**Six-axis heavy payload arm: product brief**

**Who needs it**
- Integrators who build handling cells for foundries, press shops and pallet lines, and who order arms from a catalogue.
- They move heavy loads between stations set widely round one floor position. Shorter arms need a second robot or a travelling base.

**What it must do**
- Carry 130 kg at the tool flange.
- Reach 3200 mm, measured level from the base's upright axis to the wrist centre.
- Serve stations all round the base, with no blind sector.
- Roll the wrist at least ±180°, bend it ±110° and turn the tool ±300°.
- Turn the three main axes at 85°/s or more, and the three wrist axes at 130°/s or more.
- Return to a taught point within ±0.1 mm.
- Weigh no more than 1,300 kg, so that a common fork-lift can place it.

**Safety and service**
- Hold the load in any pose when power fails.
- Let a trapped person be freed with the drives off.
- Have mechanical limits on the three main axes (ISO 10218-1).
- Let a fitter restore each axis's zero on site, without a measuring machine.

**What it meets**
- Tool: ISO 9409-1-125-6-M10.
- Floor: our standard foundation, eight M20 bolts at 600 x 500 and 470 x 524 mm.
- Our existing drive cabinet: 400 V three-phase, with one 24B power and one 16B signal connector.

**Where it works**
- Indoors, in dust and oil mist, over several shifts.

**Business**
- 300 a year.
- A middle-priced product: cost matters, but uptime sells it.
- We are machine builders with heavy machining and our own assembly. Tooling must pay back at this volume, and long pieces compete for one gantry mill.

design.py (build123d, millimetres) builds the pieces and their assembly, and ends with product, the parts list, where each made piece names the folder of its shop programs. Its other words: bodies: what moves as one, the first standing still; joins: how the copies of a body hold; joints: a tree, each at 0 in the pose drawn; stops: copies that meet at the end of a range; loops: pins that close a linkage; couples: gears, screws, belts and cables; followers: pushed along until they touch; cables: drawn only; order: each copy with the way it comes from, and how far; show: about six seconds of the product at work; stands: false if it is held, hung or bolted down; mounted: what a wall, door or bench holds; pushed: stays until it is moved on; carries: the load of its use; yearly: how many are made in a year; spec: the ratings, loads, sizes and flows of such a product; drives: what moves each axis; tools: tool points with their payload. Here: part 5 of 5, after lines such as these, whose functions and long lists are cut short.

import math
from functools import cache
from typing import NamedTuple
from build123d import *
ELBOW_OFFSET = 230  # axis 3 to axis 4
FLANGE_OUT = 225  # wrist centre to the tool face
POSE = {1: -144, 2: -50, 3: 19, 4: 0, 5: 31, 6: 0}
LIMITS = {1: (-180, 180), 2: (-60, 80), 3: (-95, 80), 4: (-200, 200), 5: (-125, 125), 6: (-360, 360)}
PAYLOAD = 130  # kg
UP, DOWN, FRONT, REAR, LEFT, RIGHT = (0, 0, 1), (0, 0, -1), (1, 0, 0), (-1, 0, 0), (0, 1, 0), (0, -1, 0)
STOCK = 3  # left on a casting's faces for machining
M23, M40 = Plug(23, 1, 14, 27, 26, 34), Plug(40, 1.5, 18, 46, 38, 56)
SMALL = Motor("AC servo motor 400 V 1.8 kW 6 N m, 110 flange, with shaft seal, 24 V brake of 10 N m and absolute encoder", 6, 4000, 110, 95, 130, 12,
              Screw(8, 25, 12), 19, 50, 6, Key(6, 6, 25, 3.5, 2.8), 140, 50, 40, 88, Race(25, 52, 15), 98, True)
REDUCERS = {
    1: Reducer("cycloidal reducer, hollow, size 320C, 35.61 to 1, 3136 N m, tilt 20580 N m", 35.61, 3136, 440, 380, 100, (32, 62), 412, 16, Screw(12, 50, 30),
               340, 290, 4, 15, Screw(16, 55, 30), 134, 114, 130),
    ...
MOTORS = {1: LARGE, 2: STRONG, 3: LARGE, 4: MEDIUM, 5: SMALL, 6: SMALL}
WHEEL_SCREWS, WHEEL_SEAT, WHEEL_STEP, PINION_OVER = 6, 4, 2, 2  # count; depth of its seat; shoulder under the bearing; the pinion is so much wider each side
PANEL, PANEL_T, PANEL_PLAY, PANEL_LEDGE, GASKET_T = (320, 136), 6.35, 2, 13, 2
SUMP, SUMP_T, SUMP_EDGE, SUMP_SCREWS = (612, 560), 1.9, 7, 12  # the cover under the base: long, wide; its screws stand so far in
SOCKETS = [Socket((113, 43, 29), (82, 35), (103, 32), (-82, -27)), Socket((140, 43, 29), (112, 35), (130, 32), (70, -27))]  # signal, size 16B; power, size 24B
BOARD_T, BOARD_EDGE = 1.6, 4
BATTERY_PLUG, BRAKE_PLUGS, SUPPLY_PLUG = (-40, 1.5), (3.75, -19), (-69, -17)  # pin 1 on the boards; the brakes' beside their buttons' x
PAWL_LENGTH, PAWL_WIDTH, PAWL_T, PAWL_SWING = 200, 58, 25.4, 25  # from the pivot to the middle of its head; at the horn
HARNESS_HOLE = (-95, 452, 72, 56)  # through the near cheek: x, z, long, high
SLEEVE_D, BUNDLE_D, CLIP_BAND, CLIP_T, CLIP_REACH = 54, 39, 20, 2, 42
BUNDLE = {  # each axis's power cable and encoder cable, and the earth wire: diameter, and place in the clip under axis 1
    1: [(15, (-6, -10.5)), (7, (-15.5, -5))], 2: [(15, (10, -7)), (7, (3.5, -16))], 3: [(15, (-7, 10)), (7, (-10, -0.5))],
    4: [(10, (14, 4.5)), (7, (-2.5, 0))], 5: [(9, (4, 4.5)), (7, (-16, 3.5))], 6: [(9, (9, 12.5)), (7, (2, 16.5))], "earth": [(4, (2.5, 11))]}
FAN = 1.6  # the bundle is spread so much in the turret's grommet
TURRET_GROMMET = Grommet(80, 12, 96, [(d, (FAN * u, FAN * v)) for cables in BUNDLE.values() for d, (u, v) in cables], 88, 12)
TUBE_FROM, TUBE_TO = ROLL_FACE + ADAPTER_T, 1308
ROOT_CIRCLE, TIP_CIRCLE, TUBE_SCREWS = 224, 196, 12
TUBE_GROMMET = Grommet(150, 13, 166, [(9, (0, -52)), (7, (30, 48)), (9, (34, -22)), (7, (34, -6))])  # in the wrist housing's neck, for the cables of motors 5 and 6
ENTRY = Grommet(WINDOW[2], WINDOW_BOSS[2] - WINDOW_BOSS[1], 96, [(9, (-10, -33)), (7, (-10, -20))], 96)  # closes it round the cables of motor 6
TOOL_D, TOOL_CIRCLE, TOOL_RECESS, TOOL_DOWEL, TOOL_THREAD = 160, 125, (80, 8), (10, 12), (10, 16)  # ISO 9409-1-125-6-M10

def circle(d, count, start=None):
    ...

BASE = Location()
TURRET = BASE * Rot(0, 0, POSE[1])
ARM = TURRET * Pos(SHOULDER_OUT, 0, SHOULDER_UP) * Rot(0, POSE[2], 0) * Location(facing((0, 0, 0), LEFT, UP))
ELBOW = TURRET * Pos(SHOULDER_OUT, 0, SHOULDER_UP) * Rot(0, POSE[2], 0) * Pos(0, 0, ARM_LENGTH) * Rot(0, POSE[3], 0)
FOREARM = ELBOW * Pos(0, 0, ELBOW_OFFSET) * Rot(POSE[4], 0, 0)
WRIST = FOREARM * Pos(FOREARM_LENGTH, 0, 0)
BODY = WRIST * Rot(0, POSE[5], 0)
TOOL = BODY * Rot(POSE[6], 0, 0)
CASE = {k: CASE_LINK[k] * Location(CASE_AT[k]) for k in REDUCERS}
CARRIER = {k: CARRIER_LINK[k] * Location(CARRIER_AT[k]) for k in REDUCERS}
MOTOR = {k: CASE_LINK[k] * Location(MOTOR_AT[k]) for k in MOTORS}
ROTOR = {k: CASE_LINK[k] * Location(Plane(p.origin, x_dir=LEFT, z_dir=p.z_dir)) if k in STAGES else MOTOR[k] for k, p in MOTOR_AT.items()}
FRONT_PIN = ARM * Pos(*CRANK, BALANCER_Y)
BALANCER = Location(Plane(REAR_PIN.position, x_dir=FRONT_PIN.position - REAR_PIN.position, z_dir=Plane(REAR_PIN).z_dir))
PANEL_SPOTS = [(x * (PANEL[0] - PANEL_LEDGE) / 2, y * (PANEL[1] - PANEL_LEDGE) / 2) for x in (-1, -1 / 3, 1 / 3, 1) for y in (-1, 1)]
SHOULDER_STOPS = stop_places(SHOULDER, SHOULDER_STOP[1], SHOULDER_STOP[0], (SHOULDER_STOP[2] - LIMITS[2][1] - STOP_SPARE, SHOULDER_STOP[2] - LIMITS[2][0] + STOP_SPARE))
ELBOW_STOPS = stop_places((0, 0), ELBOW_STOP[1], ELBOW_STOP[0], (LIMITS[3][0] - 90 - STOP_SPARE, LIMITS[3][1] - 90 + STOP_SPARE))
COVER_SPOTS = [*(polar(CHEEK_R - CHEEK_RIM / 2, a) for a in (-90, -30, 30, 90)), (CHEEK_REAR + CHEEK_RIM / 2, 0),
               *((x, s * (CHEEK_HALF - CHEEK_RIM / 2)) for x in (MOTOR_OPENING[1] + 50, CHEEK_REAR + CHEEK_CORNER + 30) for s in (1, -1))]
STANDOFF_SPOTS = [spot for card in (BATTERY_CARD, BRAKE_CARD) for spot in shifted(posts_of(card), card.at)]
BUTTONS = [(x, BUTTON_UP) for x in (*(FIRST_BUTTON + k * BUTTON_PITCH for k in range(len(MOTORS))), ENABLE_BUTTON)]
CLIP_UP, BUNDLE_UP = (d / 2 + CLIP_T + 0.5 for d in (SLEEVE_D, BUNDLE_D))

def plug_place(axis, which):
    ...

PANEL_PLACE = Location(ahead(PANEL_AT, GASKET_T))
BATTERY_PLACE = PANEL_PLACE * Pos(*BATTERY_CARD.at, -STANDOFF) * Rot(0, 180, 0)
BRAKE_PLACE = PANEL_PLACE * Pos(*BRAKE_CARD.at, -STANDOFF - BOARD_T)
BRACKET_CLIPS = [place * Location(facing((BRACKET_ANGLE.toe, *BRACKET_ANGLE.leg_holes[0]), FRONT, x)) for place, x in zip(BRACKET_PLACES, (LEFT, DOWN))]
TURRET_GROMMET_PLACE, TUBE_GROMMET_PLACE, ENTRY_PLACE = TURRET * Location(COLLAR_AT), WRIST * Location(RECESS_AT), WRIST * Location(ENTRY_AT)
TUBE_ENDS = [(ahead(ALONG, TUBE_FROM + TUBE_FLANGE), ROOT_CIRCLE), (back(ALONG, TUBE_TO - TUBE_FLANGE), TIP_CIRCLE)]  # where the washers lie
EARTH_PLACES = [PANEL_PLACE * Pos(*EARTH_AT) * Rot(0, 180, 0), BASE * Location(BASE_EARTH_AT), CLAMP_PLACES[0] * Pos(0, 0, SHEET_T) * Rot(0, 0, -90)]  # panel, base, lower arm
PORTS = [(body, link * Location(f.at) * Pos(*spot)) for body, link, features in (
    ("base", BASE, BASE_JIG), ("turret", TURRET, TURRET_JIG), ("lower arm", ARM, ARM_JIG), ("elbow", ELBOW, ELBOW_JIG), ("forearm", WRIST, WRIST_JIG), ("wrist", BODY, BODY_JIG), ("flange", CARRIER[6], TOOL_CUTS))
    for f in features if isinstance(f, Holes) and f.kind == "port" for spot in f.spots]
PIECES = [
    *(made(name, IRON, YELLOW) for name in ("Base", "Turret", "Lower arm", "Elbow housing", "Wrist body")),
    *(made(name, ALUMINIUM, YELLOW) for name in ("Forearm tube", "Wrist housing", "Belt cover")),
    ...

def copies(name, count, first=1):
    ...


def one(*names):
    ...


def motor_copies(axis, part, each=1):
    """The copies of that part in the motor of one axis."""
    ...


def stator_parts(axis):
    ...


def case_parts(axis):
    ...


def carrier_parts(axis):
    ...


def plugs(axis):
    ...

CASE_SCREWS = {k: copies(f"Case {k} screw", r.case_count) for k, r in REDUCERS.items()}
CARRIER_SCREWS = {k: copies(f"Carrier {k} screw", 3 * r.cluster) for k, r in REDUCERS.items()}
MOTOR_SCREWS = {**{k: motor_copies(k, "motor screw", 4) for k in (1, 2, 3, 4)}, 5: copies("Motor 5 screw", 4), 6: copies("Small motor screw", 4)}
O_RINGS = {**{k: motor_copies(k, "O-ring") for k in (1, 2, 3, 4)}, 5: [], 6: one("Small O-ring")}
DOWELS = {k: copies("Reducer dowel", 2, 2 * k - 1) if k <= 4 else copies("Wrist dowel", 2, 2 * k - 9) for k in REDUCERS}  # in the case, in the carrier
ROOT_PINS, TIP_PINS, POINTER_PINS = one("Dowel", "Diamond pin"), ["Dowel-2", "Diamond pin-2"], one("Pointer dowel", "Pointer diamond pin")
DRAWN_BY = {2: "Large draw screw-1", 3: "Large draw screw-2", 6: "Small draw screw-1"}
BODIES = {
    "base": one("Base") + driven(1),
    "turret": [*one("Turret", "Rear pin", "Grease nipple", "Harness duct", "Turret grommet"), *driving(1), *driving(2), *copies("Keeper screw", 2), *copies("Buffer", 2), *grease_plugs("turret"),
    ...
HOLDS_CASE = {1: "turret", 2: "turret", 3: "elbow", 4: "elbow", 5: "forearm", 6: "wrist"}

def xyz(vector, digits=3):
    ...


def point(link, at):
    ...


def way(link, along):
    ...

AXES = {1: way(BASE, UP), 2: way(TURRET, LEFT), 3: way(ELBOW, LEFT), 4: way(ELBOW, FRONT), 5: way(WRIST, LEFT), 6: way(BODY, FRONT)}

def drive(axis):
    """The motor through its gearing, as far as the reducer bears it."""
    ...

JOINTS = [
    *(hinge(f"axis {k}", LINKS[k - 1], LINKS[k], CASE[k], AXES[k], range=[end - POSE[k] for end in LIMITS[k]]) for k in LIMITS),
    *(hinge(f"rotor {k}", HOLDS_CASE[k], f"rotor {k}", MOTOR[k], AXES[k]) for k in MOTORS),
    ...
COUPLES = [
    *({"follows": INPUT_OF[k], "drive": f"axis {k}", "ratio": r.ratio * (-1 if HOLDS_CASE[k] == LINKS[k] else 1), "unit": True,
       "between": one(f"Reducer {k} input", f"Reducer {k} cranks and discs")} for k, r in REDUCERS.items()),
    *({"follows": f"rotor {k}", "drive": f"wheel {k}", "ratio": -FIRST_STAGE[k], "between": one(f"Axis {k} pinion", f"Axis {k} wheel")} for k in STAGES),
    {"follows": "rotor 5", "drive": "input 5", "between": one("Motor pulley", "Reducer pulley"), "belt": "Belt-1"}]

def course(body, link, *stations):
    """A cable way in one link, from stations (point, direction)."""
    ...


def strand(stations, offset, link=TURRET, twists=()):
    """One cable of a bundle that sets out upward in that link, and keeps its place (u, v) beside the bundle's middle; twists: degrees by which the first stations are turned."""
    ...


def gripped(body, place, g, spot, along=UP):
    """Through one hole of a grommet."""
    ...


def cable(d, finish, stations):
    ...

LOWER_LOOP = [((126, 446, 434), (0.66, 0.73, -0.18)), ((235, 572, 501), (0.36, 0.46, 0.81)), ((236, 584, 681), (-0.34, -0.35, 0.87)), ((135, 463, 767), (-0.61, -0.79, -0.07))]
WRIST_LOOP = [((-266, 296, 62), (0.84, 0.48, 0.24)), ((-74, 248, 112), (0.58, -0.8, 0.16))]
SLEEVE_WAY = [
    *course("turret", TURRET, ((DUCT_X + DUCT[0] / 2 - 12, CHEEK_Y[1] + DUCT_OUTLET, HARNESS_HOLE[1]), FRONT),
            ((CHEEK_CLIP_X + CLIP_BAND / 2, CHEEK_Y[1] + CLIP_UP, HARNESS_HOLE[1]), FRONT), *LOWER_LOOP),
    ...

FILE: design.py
# Axis 1 twists the 1020 mm of harness that lie free between the clip in the base and the turret's grommet: 176 degrees a metre at either limit, of the 180 that these torsion cables are made for.
# The loop is laid and clipped without twist with axis 1 at zero; its middle is bent to a radius of 120 or more, and its stations only show how it lies.
TWIST_LOOP = [((21, -192, 117), (0.85, -0.24, -0.46)), ((122, -187, 70), (0.89, 0.34, -0.31)), ((199, -112, 47), (0.38, 0.92, -0.09)), ((194, -3, 49), (-0.47, 0.87, 0.14)),
              ((110, 58, 83), (-0.89, 0.15, 0.44)), ((25, 34, 148), (-0.5, -0.46, 0.73)), ((0, 0, 250), UP)]
TWIST_STEPS = len(TWIST_LOOP) + 2  # of like length, from the clip to the grommet
# Ahead of the clip, all that leaves the sockets lies in a bow, which lets the panel be drawn out by 200 mm and turned over for a change of the cells.
SERVICE_BOW = [((-210, 62, 60), (0.07, 1, 0)), ((-108, 158, 76), (0.89, 0, 0.46)), ((-50, 106, 134), (0.05, -0.87, 0.48)), ((-142, -71, 148), (0.1, -1, 0))]
BASE_WAY = [*course("base", BASE, *SERVICE_BOW), *course("base", BRACKET_CLIPS[1], *(((-CLIP_REACH, y, BUNDLE_UP), RIGHT) for y in (CLIP_BAND / 2, -CLIP_BAND / 2))), *course("base", BASE, *TWIST_LOOP)]
EARTH_LIE = (0, -BUNDLE_D / 2 - 3)  # of the base's earth wire, beside that bow
ELBOW_WAY = [*course("turret", TURRET, ((-17, 76, 562), (-0.16, 0.98, 0.1)), ((-63, 196, 501), (-0.53, 0.77, -0.36)), ((-106, 302, HARNESS_HOLE[1]), LEFT)), *SLEEVE_WAY]
SLEEVE_MIDDLE = 6  # of the cables that go on into the sleeve, in the bundle
WRIST_WAY = [
    *course("elbow", ELBOW, ((52, 62, 280), (-0.1, -0.9, -0.42)), ((125, 0, ELBOW_OFFSET), FRONT), ((190, 0, ELBOW_OFFSET), FRONT)),
    *course("forearm", FOREARM, ((TUBE_FROM + 20, 0, 0), FRONT), ((TUBE_TO - 300, 0, 0), FRONT))]
OVER_MOTOR_4 = course("elbow", ELBOW, ((50, -60, 324), (-0.2, -1, 0.08)))


def in_base(spot):
    """From the service bow through the clip and the twist loop to the mouth of the cable tube."""
    twists = [POSE[1] * k / TWIST_STEPS for k in range(len(TWIST_LOOP), 0, -1)]
    return strand(BASE_WAY[::-1], spot, BASE, twists)[::-1]


def tube_tip(n):
    """The twist of axis 4 ends in the grommet at the forearm's tip."""
    return gripped("forearm", TUBE_GROMMET_PLACE, TUBE_GROMMET, TUBE_GROMMET.cables[n][1], DOWN)


def wrist_loop(which):
    """Through the cable entry and round to motor 6, long enough for all of axis 5's range."""
    return (tube_tip(2 + which) + gripped("forearm", ENTRY_PLACE, ENTRY, ENTRY.cables[which][1])
            + course("forearm", WRIST, *(((at[0] - 16 * which, at[1], at[2] - 14 * which), along) for at, along in WRIST_LOOP)))


# For each axis, the power cable and the encoder's: the ways that it follows from the turret's grommet, and the stations from there to its plug.
RUNS = {
    1: [([], course("turret", TURRET, ((66, -46, 600), (0.8, -0.2, 0.56)), ((132, -112, 650), (0.35, -0.8, 0.5)))),
        ([], course("turret", TURRET, ((20, -34, 680), (0.3, -0.1, 0.95)), ((84, -50, 815), (0.25, -0.1, 0.96))))],
    2: [([], course("turret", TURRET, ((78, -41, 572), (0.84, -0.33, 0.42)), ((118, -163, 612), (0, -0.92, 0.4)))),
        ([], course("turret", TURRET, ((58, -46, 640), (0.7, -0.15, 0.7)), ((116, -130, 700), (0.1, -0.97, 0.2)), ((152, -320, 722), (0.2, -1, 0))))],
    3: [(ELBOW_WAY + OVER_MOTOR_4, course("elbow", ELBOW, ((80, -195, 300), (0.3, -0.77, -0.55)), ((117, -236, 211), (0, -0.2, -0.98)))),
        (ELBOW_WAY + OVER_MOTOR_4, course("elbow", ELBOW, ((66, -250, 290), (0.2, -0.65, -0.73)), ((80, -315, 170), (0, -0.2, -1))))],
    4: [(ELBOW_WAY + OVER_MOTOR_4, course("elbow", ELBOW, ((26, -168, 330), (-0.1, -0.96, -0.25)))),
        (ELBOW_WAY + OVER_MOTOR_4, course("elbow", ELBOW, ((-36, -162, 325), (-0.6, -0.8, 0))))],
    5: [(ELBOW_WAY + WRIST_WAY, tube_tip(0) + course("forearm", WRIST, ((-412, 5, 68), (1, 0, 0.1)))),
        (ELBOW_WAY + WRIST_WAY, tube_tip(1) + course("forearm", WRIST, ((-396, 44, -62), (1, 0.2, -0.1))))],
    6: [(ELBOW_WAY + WRIST_WAY, wrist_loop(0)), (ELBOW_WAY + WRIST_WAY, wrist_loop(1))]}
INSERT_BACK = PANEL_T - 16
POLE_PITCH = (12, 17)  # of the cables at the back of each socket


def pole(socket, x, y):
    """Where a cable leaves the back of the signal socket (0) or the power socket (1)."""
    return course("base", PANEL_PLACE * Pos(*SOCKETS[socket].at), ((x, y, INSERT_BACK), DOWN))


def pole_x(socket, axis):
    return POLE_PITCH[socket] * (axis - (len(MOTORS) + 1) / 2)


def harness(socket, x, y, spot, ways):
    """From a pole of that socket through axis 1; the signal socket lies nearer the bow's crown. The grommet keeps the bundle off the cable tube's rim."""
    return (pole(socket, x, y) + in_base(spot)[1 - socket:] + gripped("turret", TURRET_GROMMET_PLACE, TURRET_GROMMET, [FAN * v for v in spot])
            + strand(ways, (spot[0], spot[1] - SLEEVE_MIDDLE)))


def motor_cable(axis, which):
    (d, spot), (ways, last), size = BUNDLE[axis][which], RUNS[axis][which], (MOTORS[axis].power, M23)[which]
    outlet = course(HOLDS_CASE[axis], plug_place(axis, which), ((size.reach, 0, size.height), REAR))
    return cable(d, "#a9abb0 plastic", harness(1 - which, pole_x(1 - which, axis), -6, spot, ways) + last + outlet)


def lead(d, finish, start, terminal):
    """A wire that loops inside the base from a socket's back to a board or to the earth screw."""
    [(_, at, inward)], across = start, terminal.position - start[0][1]
    return cable(d, finish, [*start, ("base", at + across / 2 + inward * 0.6 * across.length, across.normalized()), ("base", terminal.position, -inward)])


def tag(body, place):
    """Where a wire enters an earth terminal."""
    return course(body, place, ((0, -18, 2.5), LEFT))


# Supply, from the drives in the controller's own cabinet, which holds the fuses, and whose two-channel stop circuit cuts the drives and drops the brakes:
#   motors 1 and 3: 400 V, 21 A rated and 52 A peak each; motor 2: 26 A and 65 A; 4 x 4 mm2, from the power socket's 70 A contacts to the 75 A plug
#   motors 4 to 6: 400 V, 6 A rated and 15 A peak each; 4 x 1 mm2, from its other nine contacts to the 30 A plug
#   brakes: 24 V, 1.2 A each on axes 1 to 3 and 0.7 A on the others; a pair of its own from the signal socket, over both resting contacts of a relay on the brake board, into the motor's power cable
#   release by hand: 24 V, 5.8 A at most, which the cabinet gives only with the drives off and its key switch turned, and which a 7 Ah battery beside it backs up; from the signal socket through the brake board's fuse, enabling switch and relays
#   encoders and winding thermistors: 5 V, 0.15 A each; shielded pairs from the signal socket to the encoder plug
#   encoder back-up: 3.6 V, limited to 36 mA a cell, from the battery board to the signal socket, where it joins the six encoder cables
#   protective earth: 6 mm2 from the power socket to the earth screws of panel, base and lower arm; a core to each motor, which earths the link that it is bolted to
CABLES = [
    *(motor_cable(axis, which) for axis in RUNS for which in (0, 1)),
    cable(SLEEVE_D, "#dcdde0 plastic", SLEEVE_WAY),
    lead(3, "red rubber", pole(0, 36, 12), BATTERY_PLACE * Pos(*BATTERY_PLUG, BOARD_T)),
    lead(3, "red rubber", pole(0, 36, 4), BRAKE_PLACE * Pos(*SUPPLY_PLUG)),
    *(lead(3, "black rubber", pole(socket, pole_x(socket, axis), 8), BRAKE_PLACE * Pos(x + BRAKE_PLUGS[0] - 5 * socket, BRAKE_PLUGS[1]))
      for axis, (x, _) in zip(MOTORS, BUTTONS) for socket in (0, 1)),
    lead(4, "green rubber", pole(1, -52, -14), EARTH_PLACES[0] * Pos(0, -14, 5)),
    cable(4, "green rubber", pole(1, -52, 6) + in_base(EARTH_LIE)[:len(SERVICE_BOW) - 1] + tag("base", EARTH_PLACES[1])),
    cable(4, "green rubber", harness(1, 52, 0, BUNDLE["earth"][0][1], ELBOW_WAY[:-len(SLEEVE_WAY)] + SLEEVE_WAY[:len(LOWER_LOOP) + 3]) + tag("lower arm", EARTH_PLACES[2]))]


# ---------------------------------------------------------------- joins and order of assembly
# Screws in reducers, gears and pulleys are class 12.9 and are set with thread-locking adhesive; only their threads are listed
HOUSINGS = {1: ("Turret", "Base"), 2: ("Turret", "Lower arm"), 3: ("Elbow housing", "Lower arm"), 4: ("Elbow housing", "Forearm adapter"), 5: ("Wrist housing", "Wrist body"), 6: ("Wrist body", "Tool flange")}
JOINS = [[a, b, "press"] for a, b in (
    ("Axis 1 cable tube-1", "Base-1"), ("Axis 4 cable tube-1", "Forearm adapter-1"), ("Tube 1 seal-1", "Turret-1"), ("Tube 4 seal-1", "Elbow housing-1"), ("Input seal-1", "Wrist housing-1"),
    ("Wheel 1 bearing outer ring-1", "Turret-1"), ("Wheel 4 bearing outer ring-1", "Elbow housing-1"),
    *zip(ROOT_PINS + TIP_PINS + POINTER_PINS, 2 * one("Forearm adapter") + 2 * one("Wrist housing") + 2 * one("Elbow housing")), *(pair for k in REDUCERS for pair in zip(DOWELS[k], one(*HOUSINGS[k]))),
    ("Cable entry-1", "Wrist housing-1"), ("Tube grommet-1", "Wrist housing-1"), ("Turret grommet-1", "Turret-1"), *((cap, "Connector panel-1") for cap in copies("Button cap", len(BUTTONS))),
    *(pair for name in ("Needle bearing", "Eye seal") for pair in zip(copies(name, 4), 2 * one("Balancer cylinder") + 2 * one("Balancer rod"))))]


def put(what, link=None, along=UP, travel=0):
    """A step: what comes from that way in the link's frame."""
    return {"put": [what] if isinstance(what, str) else what, **({"from": way(link, along), "travel": travel} if travel else {})}


def thread_in(what, link, *moves):
    """A step of several straight moves, from its place outward."""
    return {"put": [what] if isinstance(what, str) else what, "path": [way(link, move) for move in moves]}


def from_the_side(screws, link, spots, lift):
    """Screws or washers beside a tube or motor: each is brought in sideways, then goes along z of that frame into its hole."""
    return [thread_in(screw, link, (0, 0, lift), (2 * x, 2 * y, 0)) for screw, (x, y) in zip(screws, spots)]


def group(name, *steps):
    return {"group": name, "steps": list(steps)}


def reducer(axis):
    return case_parts(axis) + carrier_parts(axis) + one(f"Reducer {axis} input")


def motor(axis, *more):
    """A motor with its key, and with what else is fitted to it on the bench."""
    return group(f"motor {axis}", put(stator_parts(axis) + motor_copies(axis, "motor rotor")), put(motor_copies(axis, "key"), ROTOR[axis], FRONT, 100), *more)


def mount(axis):
    """O-ring, motor and its four screws."""
    return [put(O_RINGS[axis], MOTOR[axis], DOWN, 300), put(f"@motor {axis}", MOTOR[axis], DOWN, 400), put(MOTOR_SCREWS[axis], MOTOR[axis], DOWN, 500)]


def plug_in(axis):
    return put(plugs(axis), MOTOR[axis], FRONT, 30)


def case_pin(axis):
    return put(DOWELS[axis][0], CASE[axis], DOWN, 120)


def carrier_pin(axis):
    return put(DOWELS[axis][1], CARRIER[axis], UP, 40)


def tube_screws(name, first, at, d):
    """Twelve washers, and their screws."""
    return [step for what in (copies("Tube washer", TUBE_SCREWS, first), copies(name, TUBE_SCREWS)) for step in from_the_side(what, FOREARM * Location(at), circle(d, TUBE_SCREWS), 100)]


def spur_drive(axis):
    """Built on the bench: the motor with its pinion, and the hollow reducer with its wheel."""
    return [motor(axis, *(put(one(name), ROTOR[axis], UP, 100) for name in (f"Axis {axis} pinion", f"Pinion {axis} washer", f"Pinion {axis} screw"))),
            group(f"reducer {axis}", put(reducer(axis)), put(one(f"Axis {axis} wheel"), CASE[axis], UP, 60), put(copies(f"Wheel {axis} screw", WHEEL_SCREWS), CASE[axis], UP, 60))]


def spur_fitting(axis):
    return [case_pin(axis), *(put(what, CASE[axis], DOWN, 250) for what in (one(f"Tube {axis} seal"), one(f"Wheel {axis} bearing inner ring", f"Wheel {axis} bearing outer ring"), f"@reducer {axis}", CASE_SCREWS[axis]))]


def earthing(n, screw):
    return [put(copy, EARTH_PLACES[n - 1], UP, 50) for copy in (f"Earth terminal-{n}", f"Toothed washer-{n}", screw)]


BUFFER_PLACES = [link * Location(place) for link, places in ((TURRET, SHOULDER_STOPS), (ELBOW, ELBOW_STOPS)) for place in places]
GREASE_PLUGS = [put(f"Grease plug-{n}", place, UP, 40) for n, (_, place) in enumerate(PORTS, 1)]
BALANCER_TILT = 9  # it is swung in about its front eye
ORDER = [
    put("Base-1"), put("Axis 1 cable tube-1", BASE, UP, 100), carrier_pin(1), *(put(copy, BASE, LEFT, 90) for copy in one("Pawl washer", "Stop pawl", "Pawl screw")),
    group("base bracket", put("Harness bracket-2"), *(put(copy, BRACKET_CLIPS[1], along, 60) for copy, along in (("Bundle clip-1", UP), ("Clip screw-7", UP), ("Clip nut-2", DOWN)))),
    put("@base bracket", BASE, DOWN, 250), put(copies("Bracket screw", 2, 3), BASE, DOWN, 250), *earthing(2, "Bonding screw-1"), GREASE_PLUGS[0],
    *spur_drive(1), group("turret", put("Turret-1"), *spur_fitting(1), *(put(f"Buffer-{n}", BUFFER_PLACES[n - 1], UP, 60) for n in (1, 2))),
    # the base stands on an open trestle until its cover is on
    put("@turret", BASE, UP, 250), put(CARRIER_SCREWS[1], BASE, DOWN, 320), put("Turret grommet-1", BASE, UP, 40),
    # shoulder
    group("lower arm", put("Lower arm-1"), carrier_pin(2), carrier_pin(3), put(reducer(2)[:-1], CARRIER[2], UP, 100), put(CARRIER_SCREWS[2], CARRIER[2], UP, 200)),
    case_pin(2), put("@lower arm", TURRET, LEFT, 400), put(CASE_SCREWS[2], TURRET, RIGHT, 400), *mount(1),
    motor(2, put("Reducer 2 input-1", MOTOR[2], UP, 100), put(DRAWN_BY[2], MOTOR[2], UP, 120)), *mount(2), plug_in(1), plug_in(2),
    # the balancer is pinned in uncharged, when its rod slides by hand, and is then filled through its valve; it is let down again before a pin is drawn
    group("balancer", put(one("Balancer cylinder", "Balancer rod")),
          *(put([f"{name}-{n}", f"{name}-{n + 2}"], BALANCER, along, 80) for name in ("Needle bearing", "Eye seal", "Thrust washer") for n, along in ((1, DOWN), (2, UP)))),
    {**put("@balancer", BALANCER * Rot(0, 0, BALANCER_TILT), REAR, 800), "turn": {"at": xyz(FRONT_PIN.position), "axis": AXES[2], "angle": BALANCER_TILT}},
    put(one("Rear pin", "Front pin"), TURRET, LEFT, 150), put(copies("Keeper screw", 4), TURRET, LEFT, 60), put(copies("Grease nipple", 2), TURRET, LEFT, 40),
    # elbow
    *spur_drive(4), motor(3),
    group("elbow", put("Elbow housing-1"), *spur_fitting(4), *mount(4), case_pin(3), put(reducer(3), ELBOW, LEFT, 150), put(CASE_SCREWS[3], ELBOW, LEFT, 100), *mount(3), put(DRAWN_BY[3], ELBOW, LEFT, 150),
          plug_in(3), plug_in(4), *(put(f"Buffer-{n}", BUFFER_PLACES[n - 1], UP, 60) for n in (3, 4))),
    put("@elbow", ELBOW, RIGHT, 200), put(CARRIER_SCREWS[3], ELBOW, LEFT, 200),
    # forearm
    group("adapter", put("Forearm adapter-1"), put("Axis 4 cable tube-1", FOREARM, REAR, 60), carrier_pin(4), put(ROOT_PINS, FOREARM, FRONT, 30)),
    put("@adapter", FOREARM, FRONT, 200), put(CARRIER_SCREWS[4], FOREARM, FRONT, 80), put("Forearm tube-1", FOREARM, FRONT, 60),
    *tube_screws("Root screw", 1, *TUBE_ENDS[0]),
    motor(5, put("Motor plate-1", MOTOR[5], UP, 80), put(MOTOR_SCREWS[5], MOTOR[5], DOWN, 280)),
    group("wrist housing", put("Wrist housing-1"), put(TIP_PINS, WRIST, REAR, 30), case_pin(5), put("Input seal-1", WRIST, RIGHT, 50), put(reducer(5), WRIST, LEFT, 250), put(CASE_SCREWS[5], WRIST, LEFT, 100),
          put(one("Input bearing inner ring", "Input bearing outer ring"), WRIST, RIGHT, 80),
          thread_in("Small key-3", WRIST, (-10, 0, 0), (0, -60, 0)), put("Bearing retainer-1", WRIST, RIGHT, 60), put(copies("Retainer screw", 3), WRIST, RIGHT, 60),
          put("@motor 5", WRIST, RIGHT, 300), put(copies("Plate washer", 4), WRIST, RIGHT, 60), put(copies("Plate screw", 4), WRIST, RIGHT, 80),
          thread_in("Encoder plug-5", WRIST, (-26, 0, 0), (0, -20, 0), (-200, 0, 0)), put(plugs(5)[0], WRIST, REAR, 200), put("Tube grommet-1", WRIST, REAR, 40),
          put(one("Motor pulley", "Reducer pulley"), WRIST, RIGHT, 80), put(copies("Pulley washer", 2), WRIST, RIGHT, 30), put(copies("Pulley screw", 2), WRIST, RIGHT, 40),
          {"put": ["Belt-1"], "in_place": "wound"},  # the endless belt goes on with the motor's pulley, and is tensioned by sliding the plate
          put("Belt cover-1", WRIST, RIGHT, 80), put(copies("Cover screw", len(COVER_SPOTS)), WRIST, RIGHT, 80)),
    put("@wrist housing", FOREARM, FRONT, 60), *tube_screws("Tip screw", TUBE_SCREWS + 1, *TUBE_ENDS[1]),
    # wrist
    group("wrist body", put("Wrist body-1"), carrier_pin(5), case_pin(6)), put("@wrist body", WRIST, LEFT, 250), put(CARRIER_SCREWS[5], WRIST, LEFT, 200),
    motor(6, put(O_RINGS[6], MOTOR[6], UP, 80)), thread_in("@motor 6", BODY, (-SMALL.shaft_length - STOCK - 1, 0, 0), (0, 250, 0)),
    *(thread_in(screw, BODY, (-30, 0, 0), (0, 0, math.copysign(200, x))) for screw, (x, _) in zip(MOTOR_SCREWS[6], circle(SMALL.circle, 4))), plug_in(6),
    put(reducer(6), BODY, FRONT, 150), put(CASE_SCREWS[6], BODY, FRONT, 80), put(DRAWN_BY[6], BODY, FRONT, 120),
    group("tool flange", put("Tool flange-1"), carrier_pin(6)), put("@tool flange", BODY, FRONT, 40), put(CARRIER_SCREWS[6], BODY, FRONT, 60),
    *GREASE_PLUGS[1:], put("Cable entry-1", WRIST, LEFT, 40),
    # harness and connector panel
    put("Harness duct-1", TURRET, LEFT, 60), put(copies("Duct screw", 4), TURRET, LEFT, 100), put("Sleeve clip-6", TURRET, LEFT, 80), put("Clip screw-6", TURRET, LEFT, 100),
    put("Clamp plate-1", ARM, UP, 60), put(copies("Sleeve clip", 2), ARM, UP, 60), put(copies("Clip screw", 2), ARM, UP, 80), *earthing(3, "Bonding screw-2"),
    put("Sleeve bracket-1", ARM, UP, 60), put(copies("Bracket screw", 2, 5), ARM, UP, 140),
    put(copies("Sleeve clip", 2, 3), ARM, RIGHT, 80), put(copies("Clip screw", 2, 3), ARM, RIGHT, 80), put(copies("Clip nut", 2, 3), ARM, LEFT, 25),
    put("Harness bracket-1", ELBOW, LEFT, 20), put(copies("Bracket screw", 2), ELBOW, LEFT, 40),
    put("Sleeve clip-5", ELBOW, UP, 60), put("Clip screw-5", ELBOW, UP, 80), put("Clip nut-1", ELBOW, DOWN, 25),
    put(POINTER_PINS, ELBOW, FRONT, 20), thread_in("Zero pointer-1", ELBOW, (12, 0, 0), (0, 0, -80)), put(copies("Pointer screw", 2), ELBOW, FRONT, 180),
    group("panel", put("Connector panel-1"), put(one("Signal socket", "Power socket"), PANEL_PLACE, UP, 40), put(copies("Socket screw", 8), PANEL_PLACE, UP, 50),
          put(copies("Button cap", len(BUTTONS)), PANEL_PLACE, UP, 20), put("Button guard-1", PANEL_PLACE, UP, 40), put(copies("Guard screw", 2), PANEL_PLACE, UP, 40), *earthing(1, "Earth screw-1"),
          *(put(what, PANEL_PLACE, DOWN, 50) for what in (copies("Standoff", len(STANDOFF_SPOTS)), one("Battery board", "Brake board"), copies("Board screw", len(STANDOFF_SPOTS))))),
    put("Panel gasket-1", BASE, REAR, 60), put("@panel", BASE, REAR, 100), put(copies("Panel screw", len(PANEL_SPOTS)), BASE, REAR, 80),
    put("Base cover-1", BASE, DOWN, 40), put(copies("Base cover screw", SUMP_SCREWS), BASE, DOWN, 40)]

product = {
    "name": "Six-axis robot arm", "yearly": 300,
    "pieces": {name: entry for group in PIECES for name, entry in group.items()},
    "bodies": BODIES, "joints": JOINTS, "couples": COUPLES,
    "followers": [{"joint": "stop pawl", "between": one("Stop pawl", "Turret"), "pushed": True}],
    "stops": [{"joint": "stop pawl", "at": at, "between": one("Stop pawl", "Base")} for at in (-2 * PAWL_SWING, 0)],
    "loops": [{"between": ["balancer rod", "lower arm"], "at": xyz(FRONT_PIN.position), "axis": AXES[2]}],
    "drives": [drive(k) for k in MOTORS],
    "tools": [{"on": "Tool flange-1", "at": point(TOOL, (FLANGE_OUT, 0, 0)), "payload_kg": PAYLOAD}],
    "joins": JOINS, "cables": CABLES, "order": ORDER,
    "show": [
        {"move": {"axis 2": 85, "axis 3": -5, "axis 5": 10}, "seconds": 1.5},
        {"move": {"axis 2": 45, "axis 3": -30, "axis 4": 60, "axis 5": 35}, "seconds": 1},
        {"move": {"axis 1": 185, "axis 4": -60, "axis 6": 360}, "seconds": 2},
        {"move": {"axis 2": 75, "axis 3": -10, "axis 4": 0, "axis 5": -40, "axis 6": 180}, "seconds": 1},
        {"move": {f"axis {k}": 0 for k in LIMITS}, "seconds": 2}],
    "spec": {"grams": 1150000,
             "volts": 400, "mates": [["Tool flange-1", f"PCD {TOOL_CIRCLE}"]]},
    "carries": [{"on": ["Tool flange-1"], "newtons": round(9.81 * PAYLOAD)}],
    "stands": False, "mounted": ["Base-1"]}
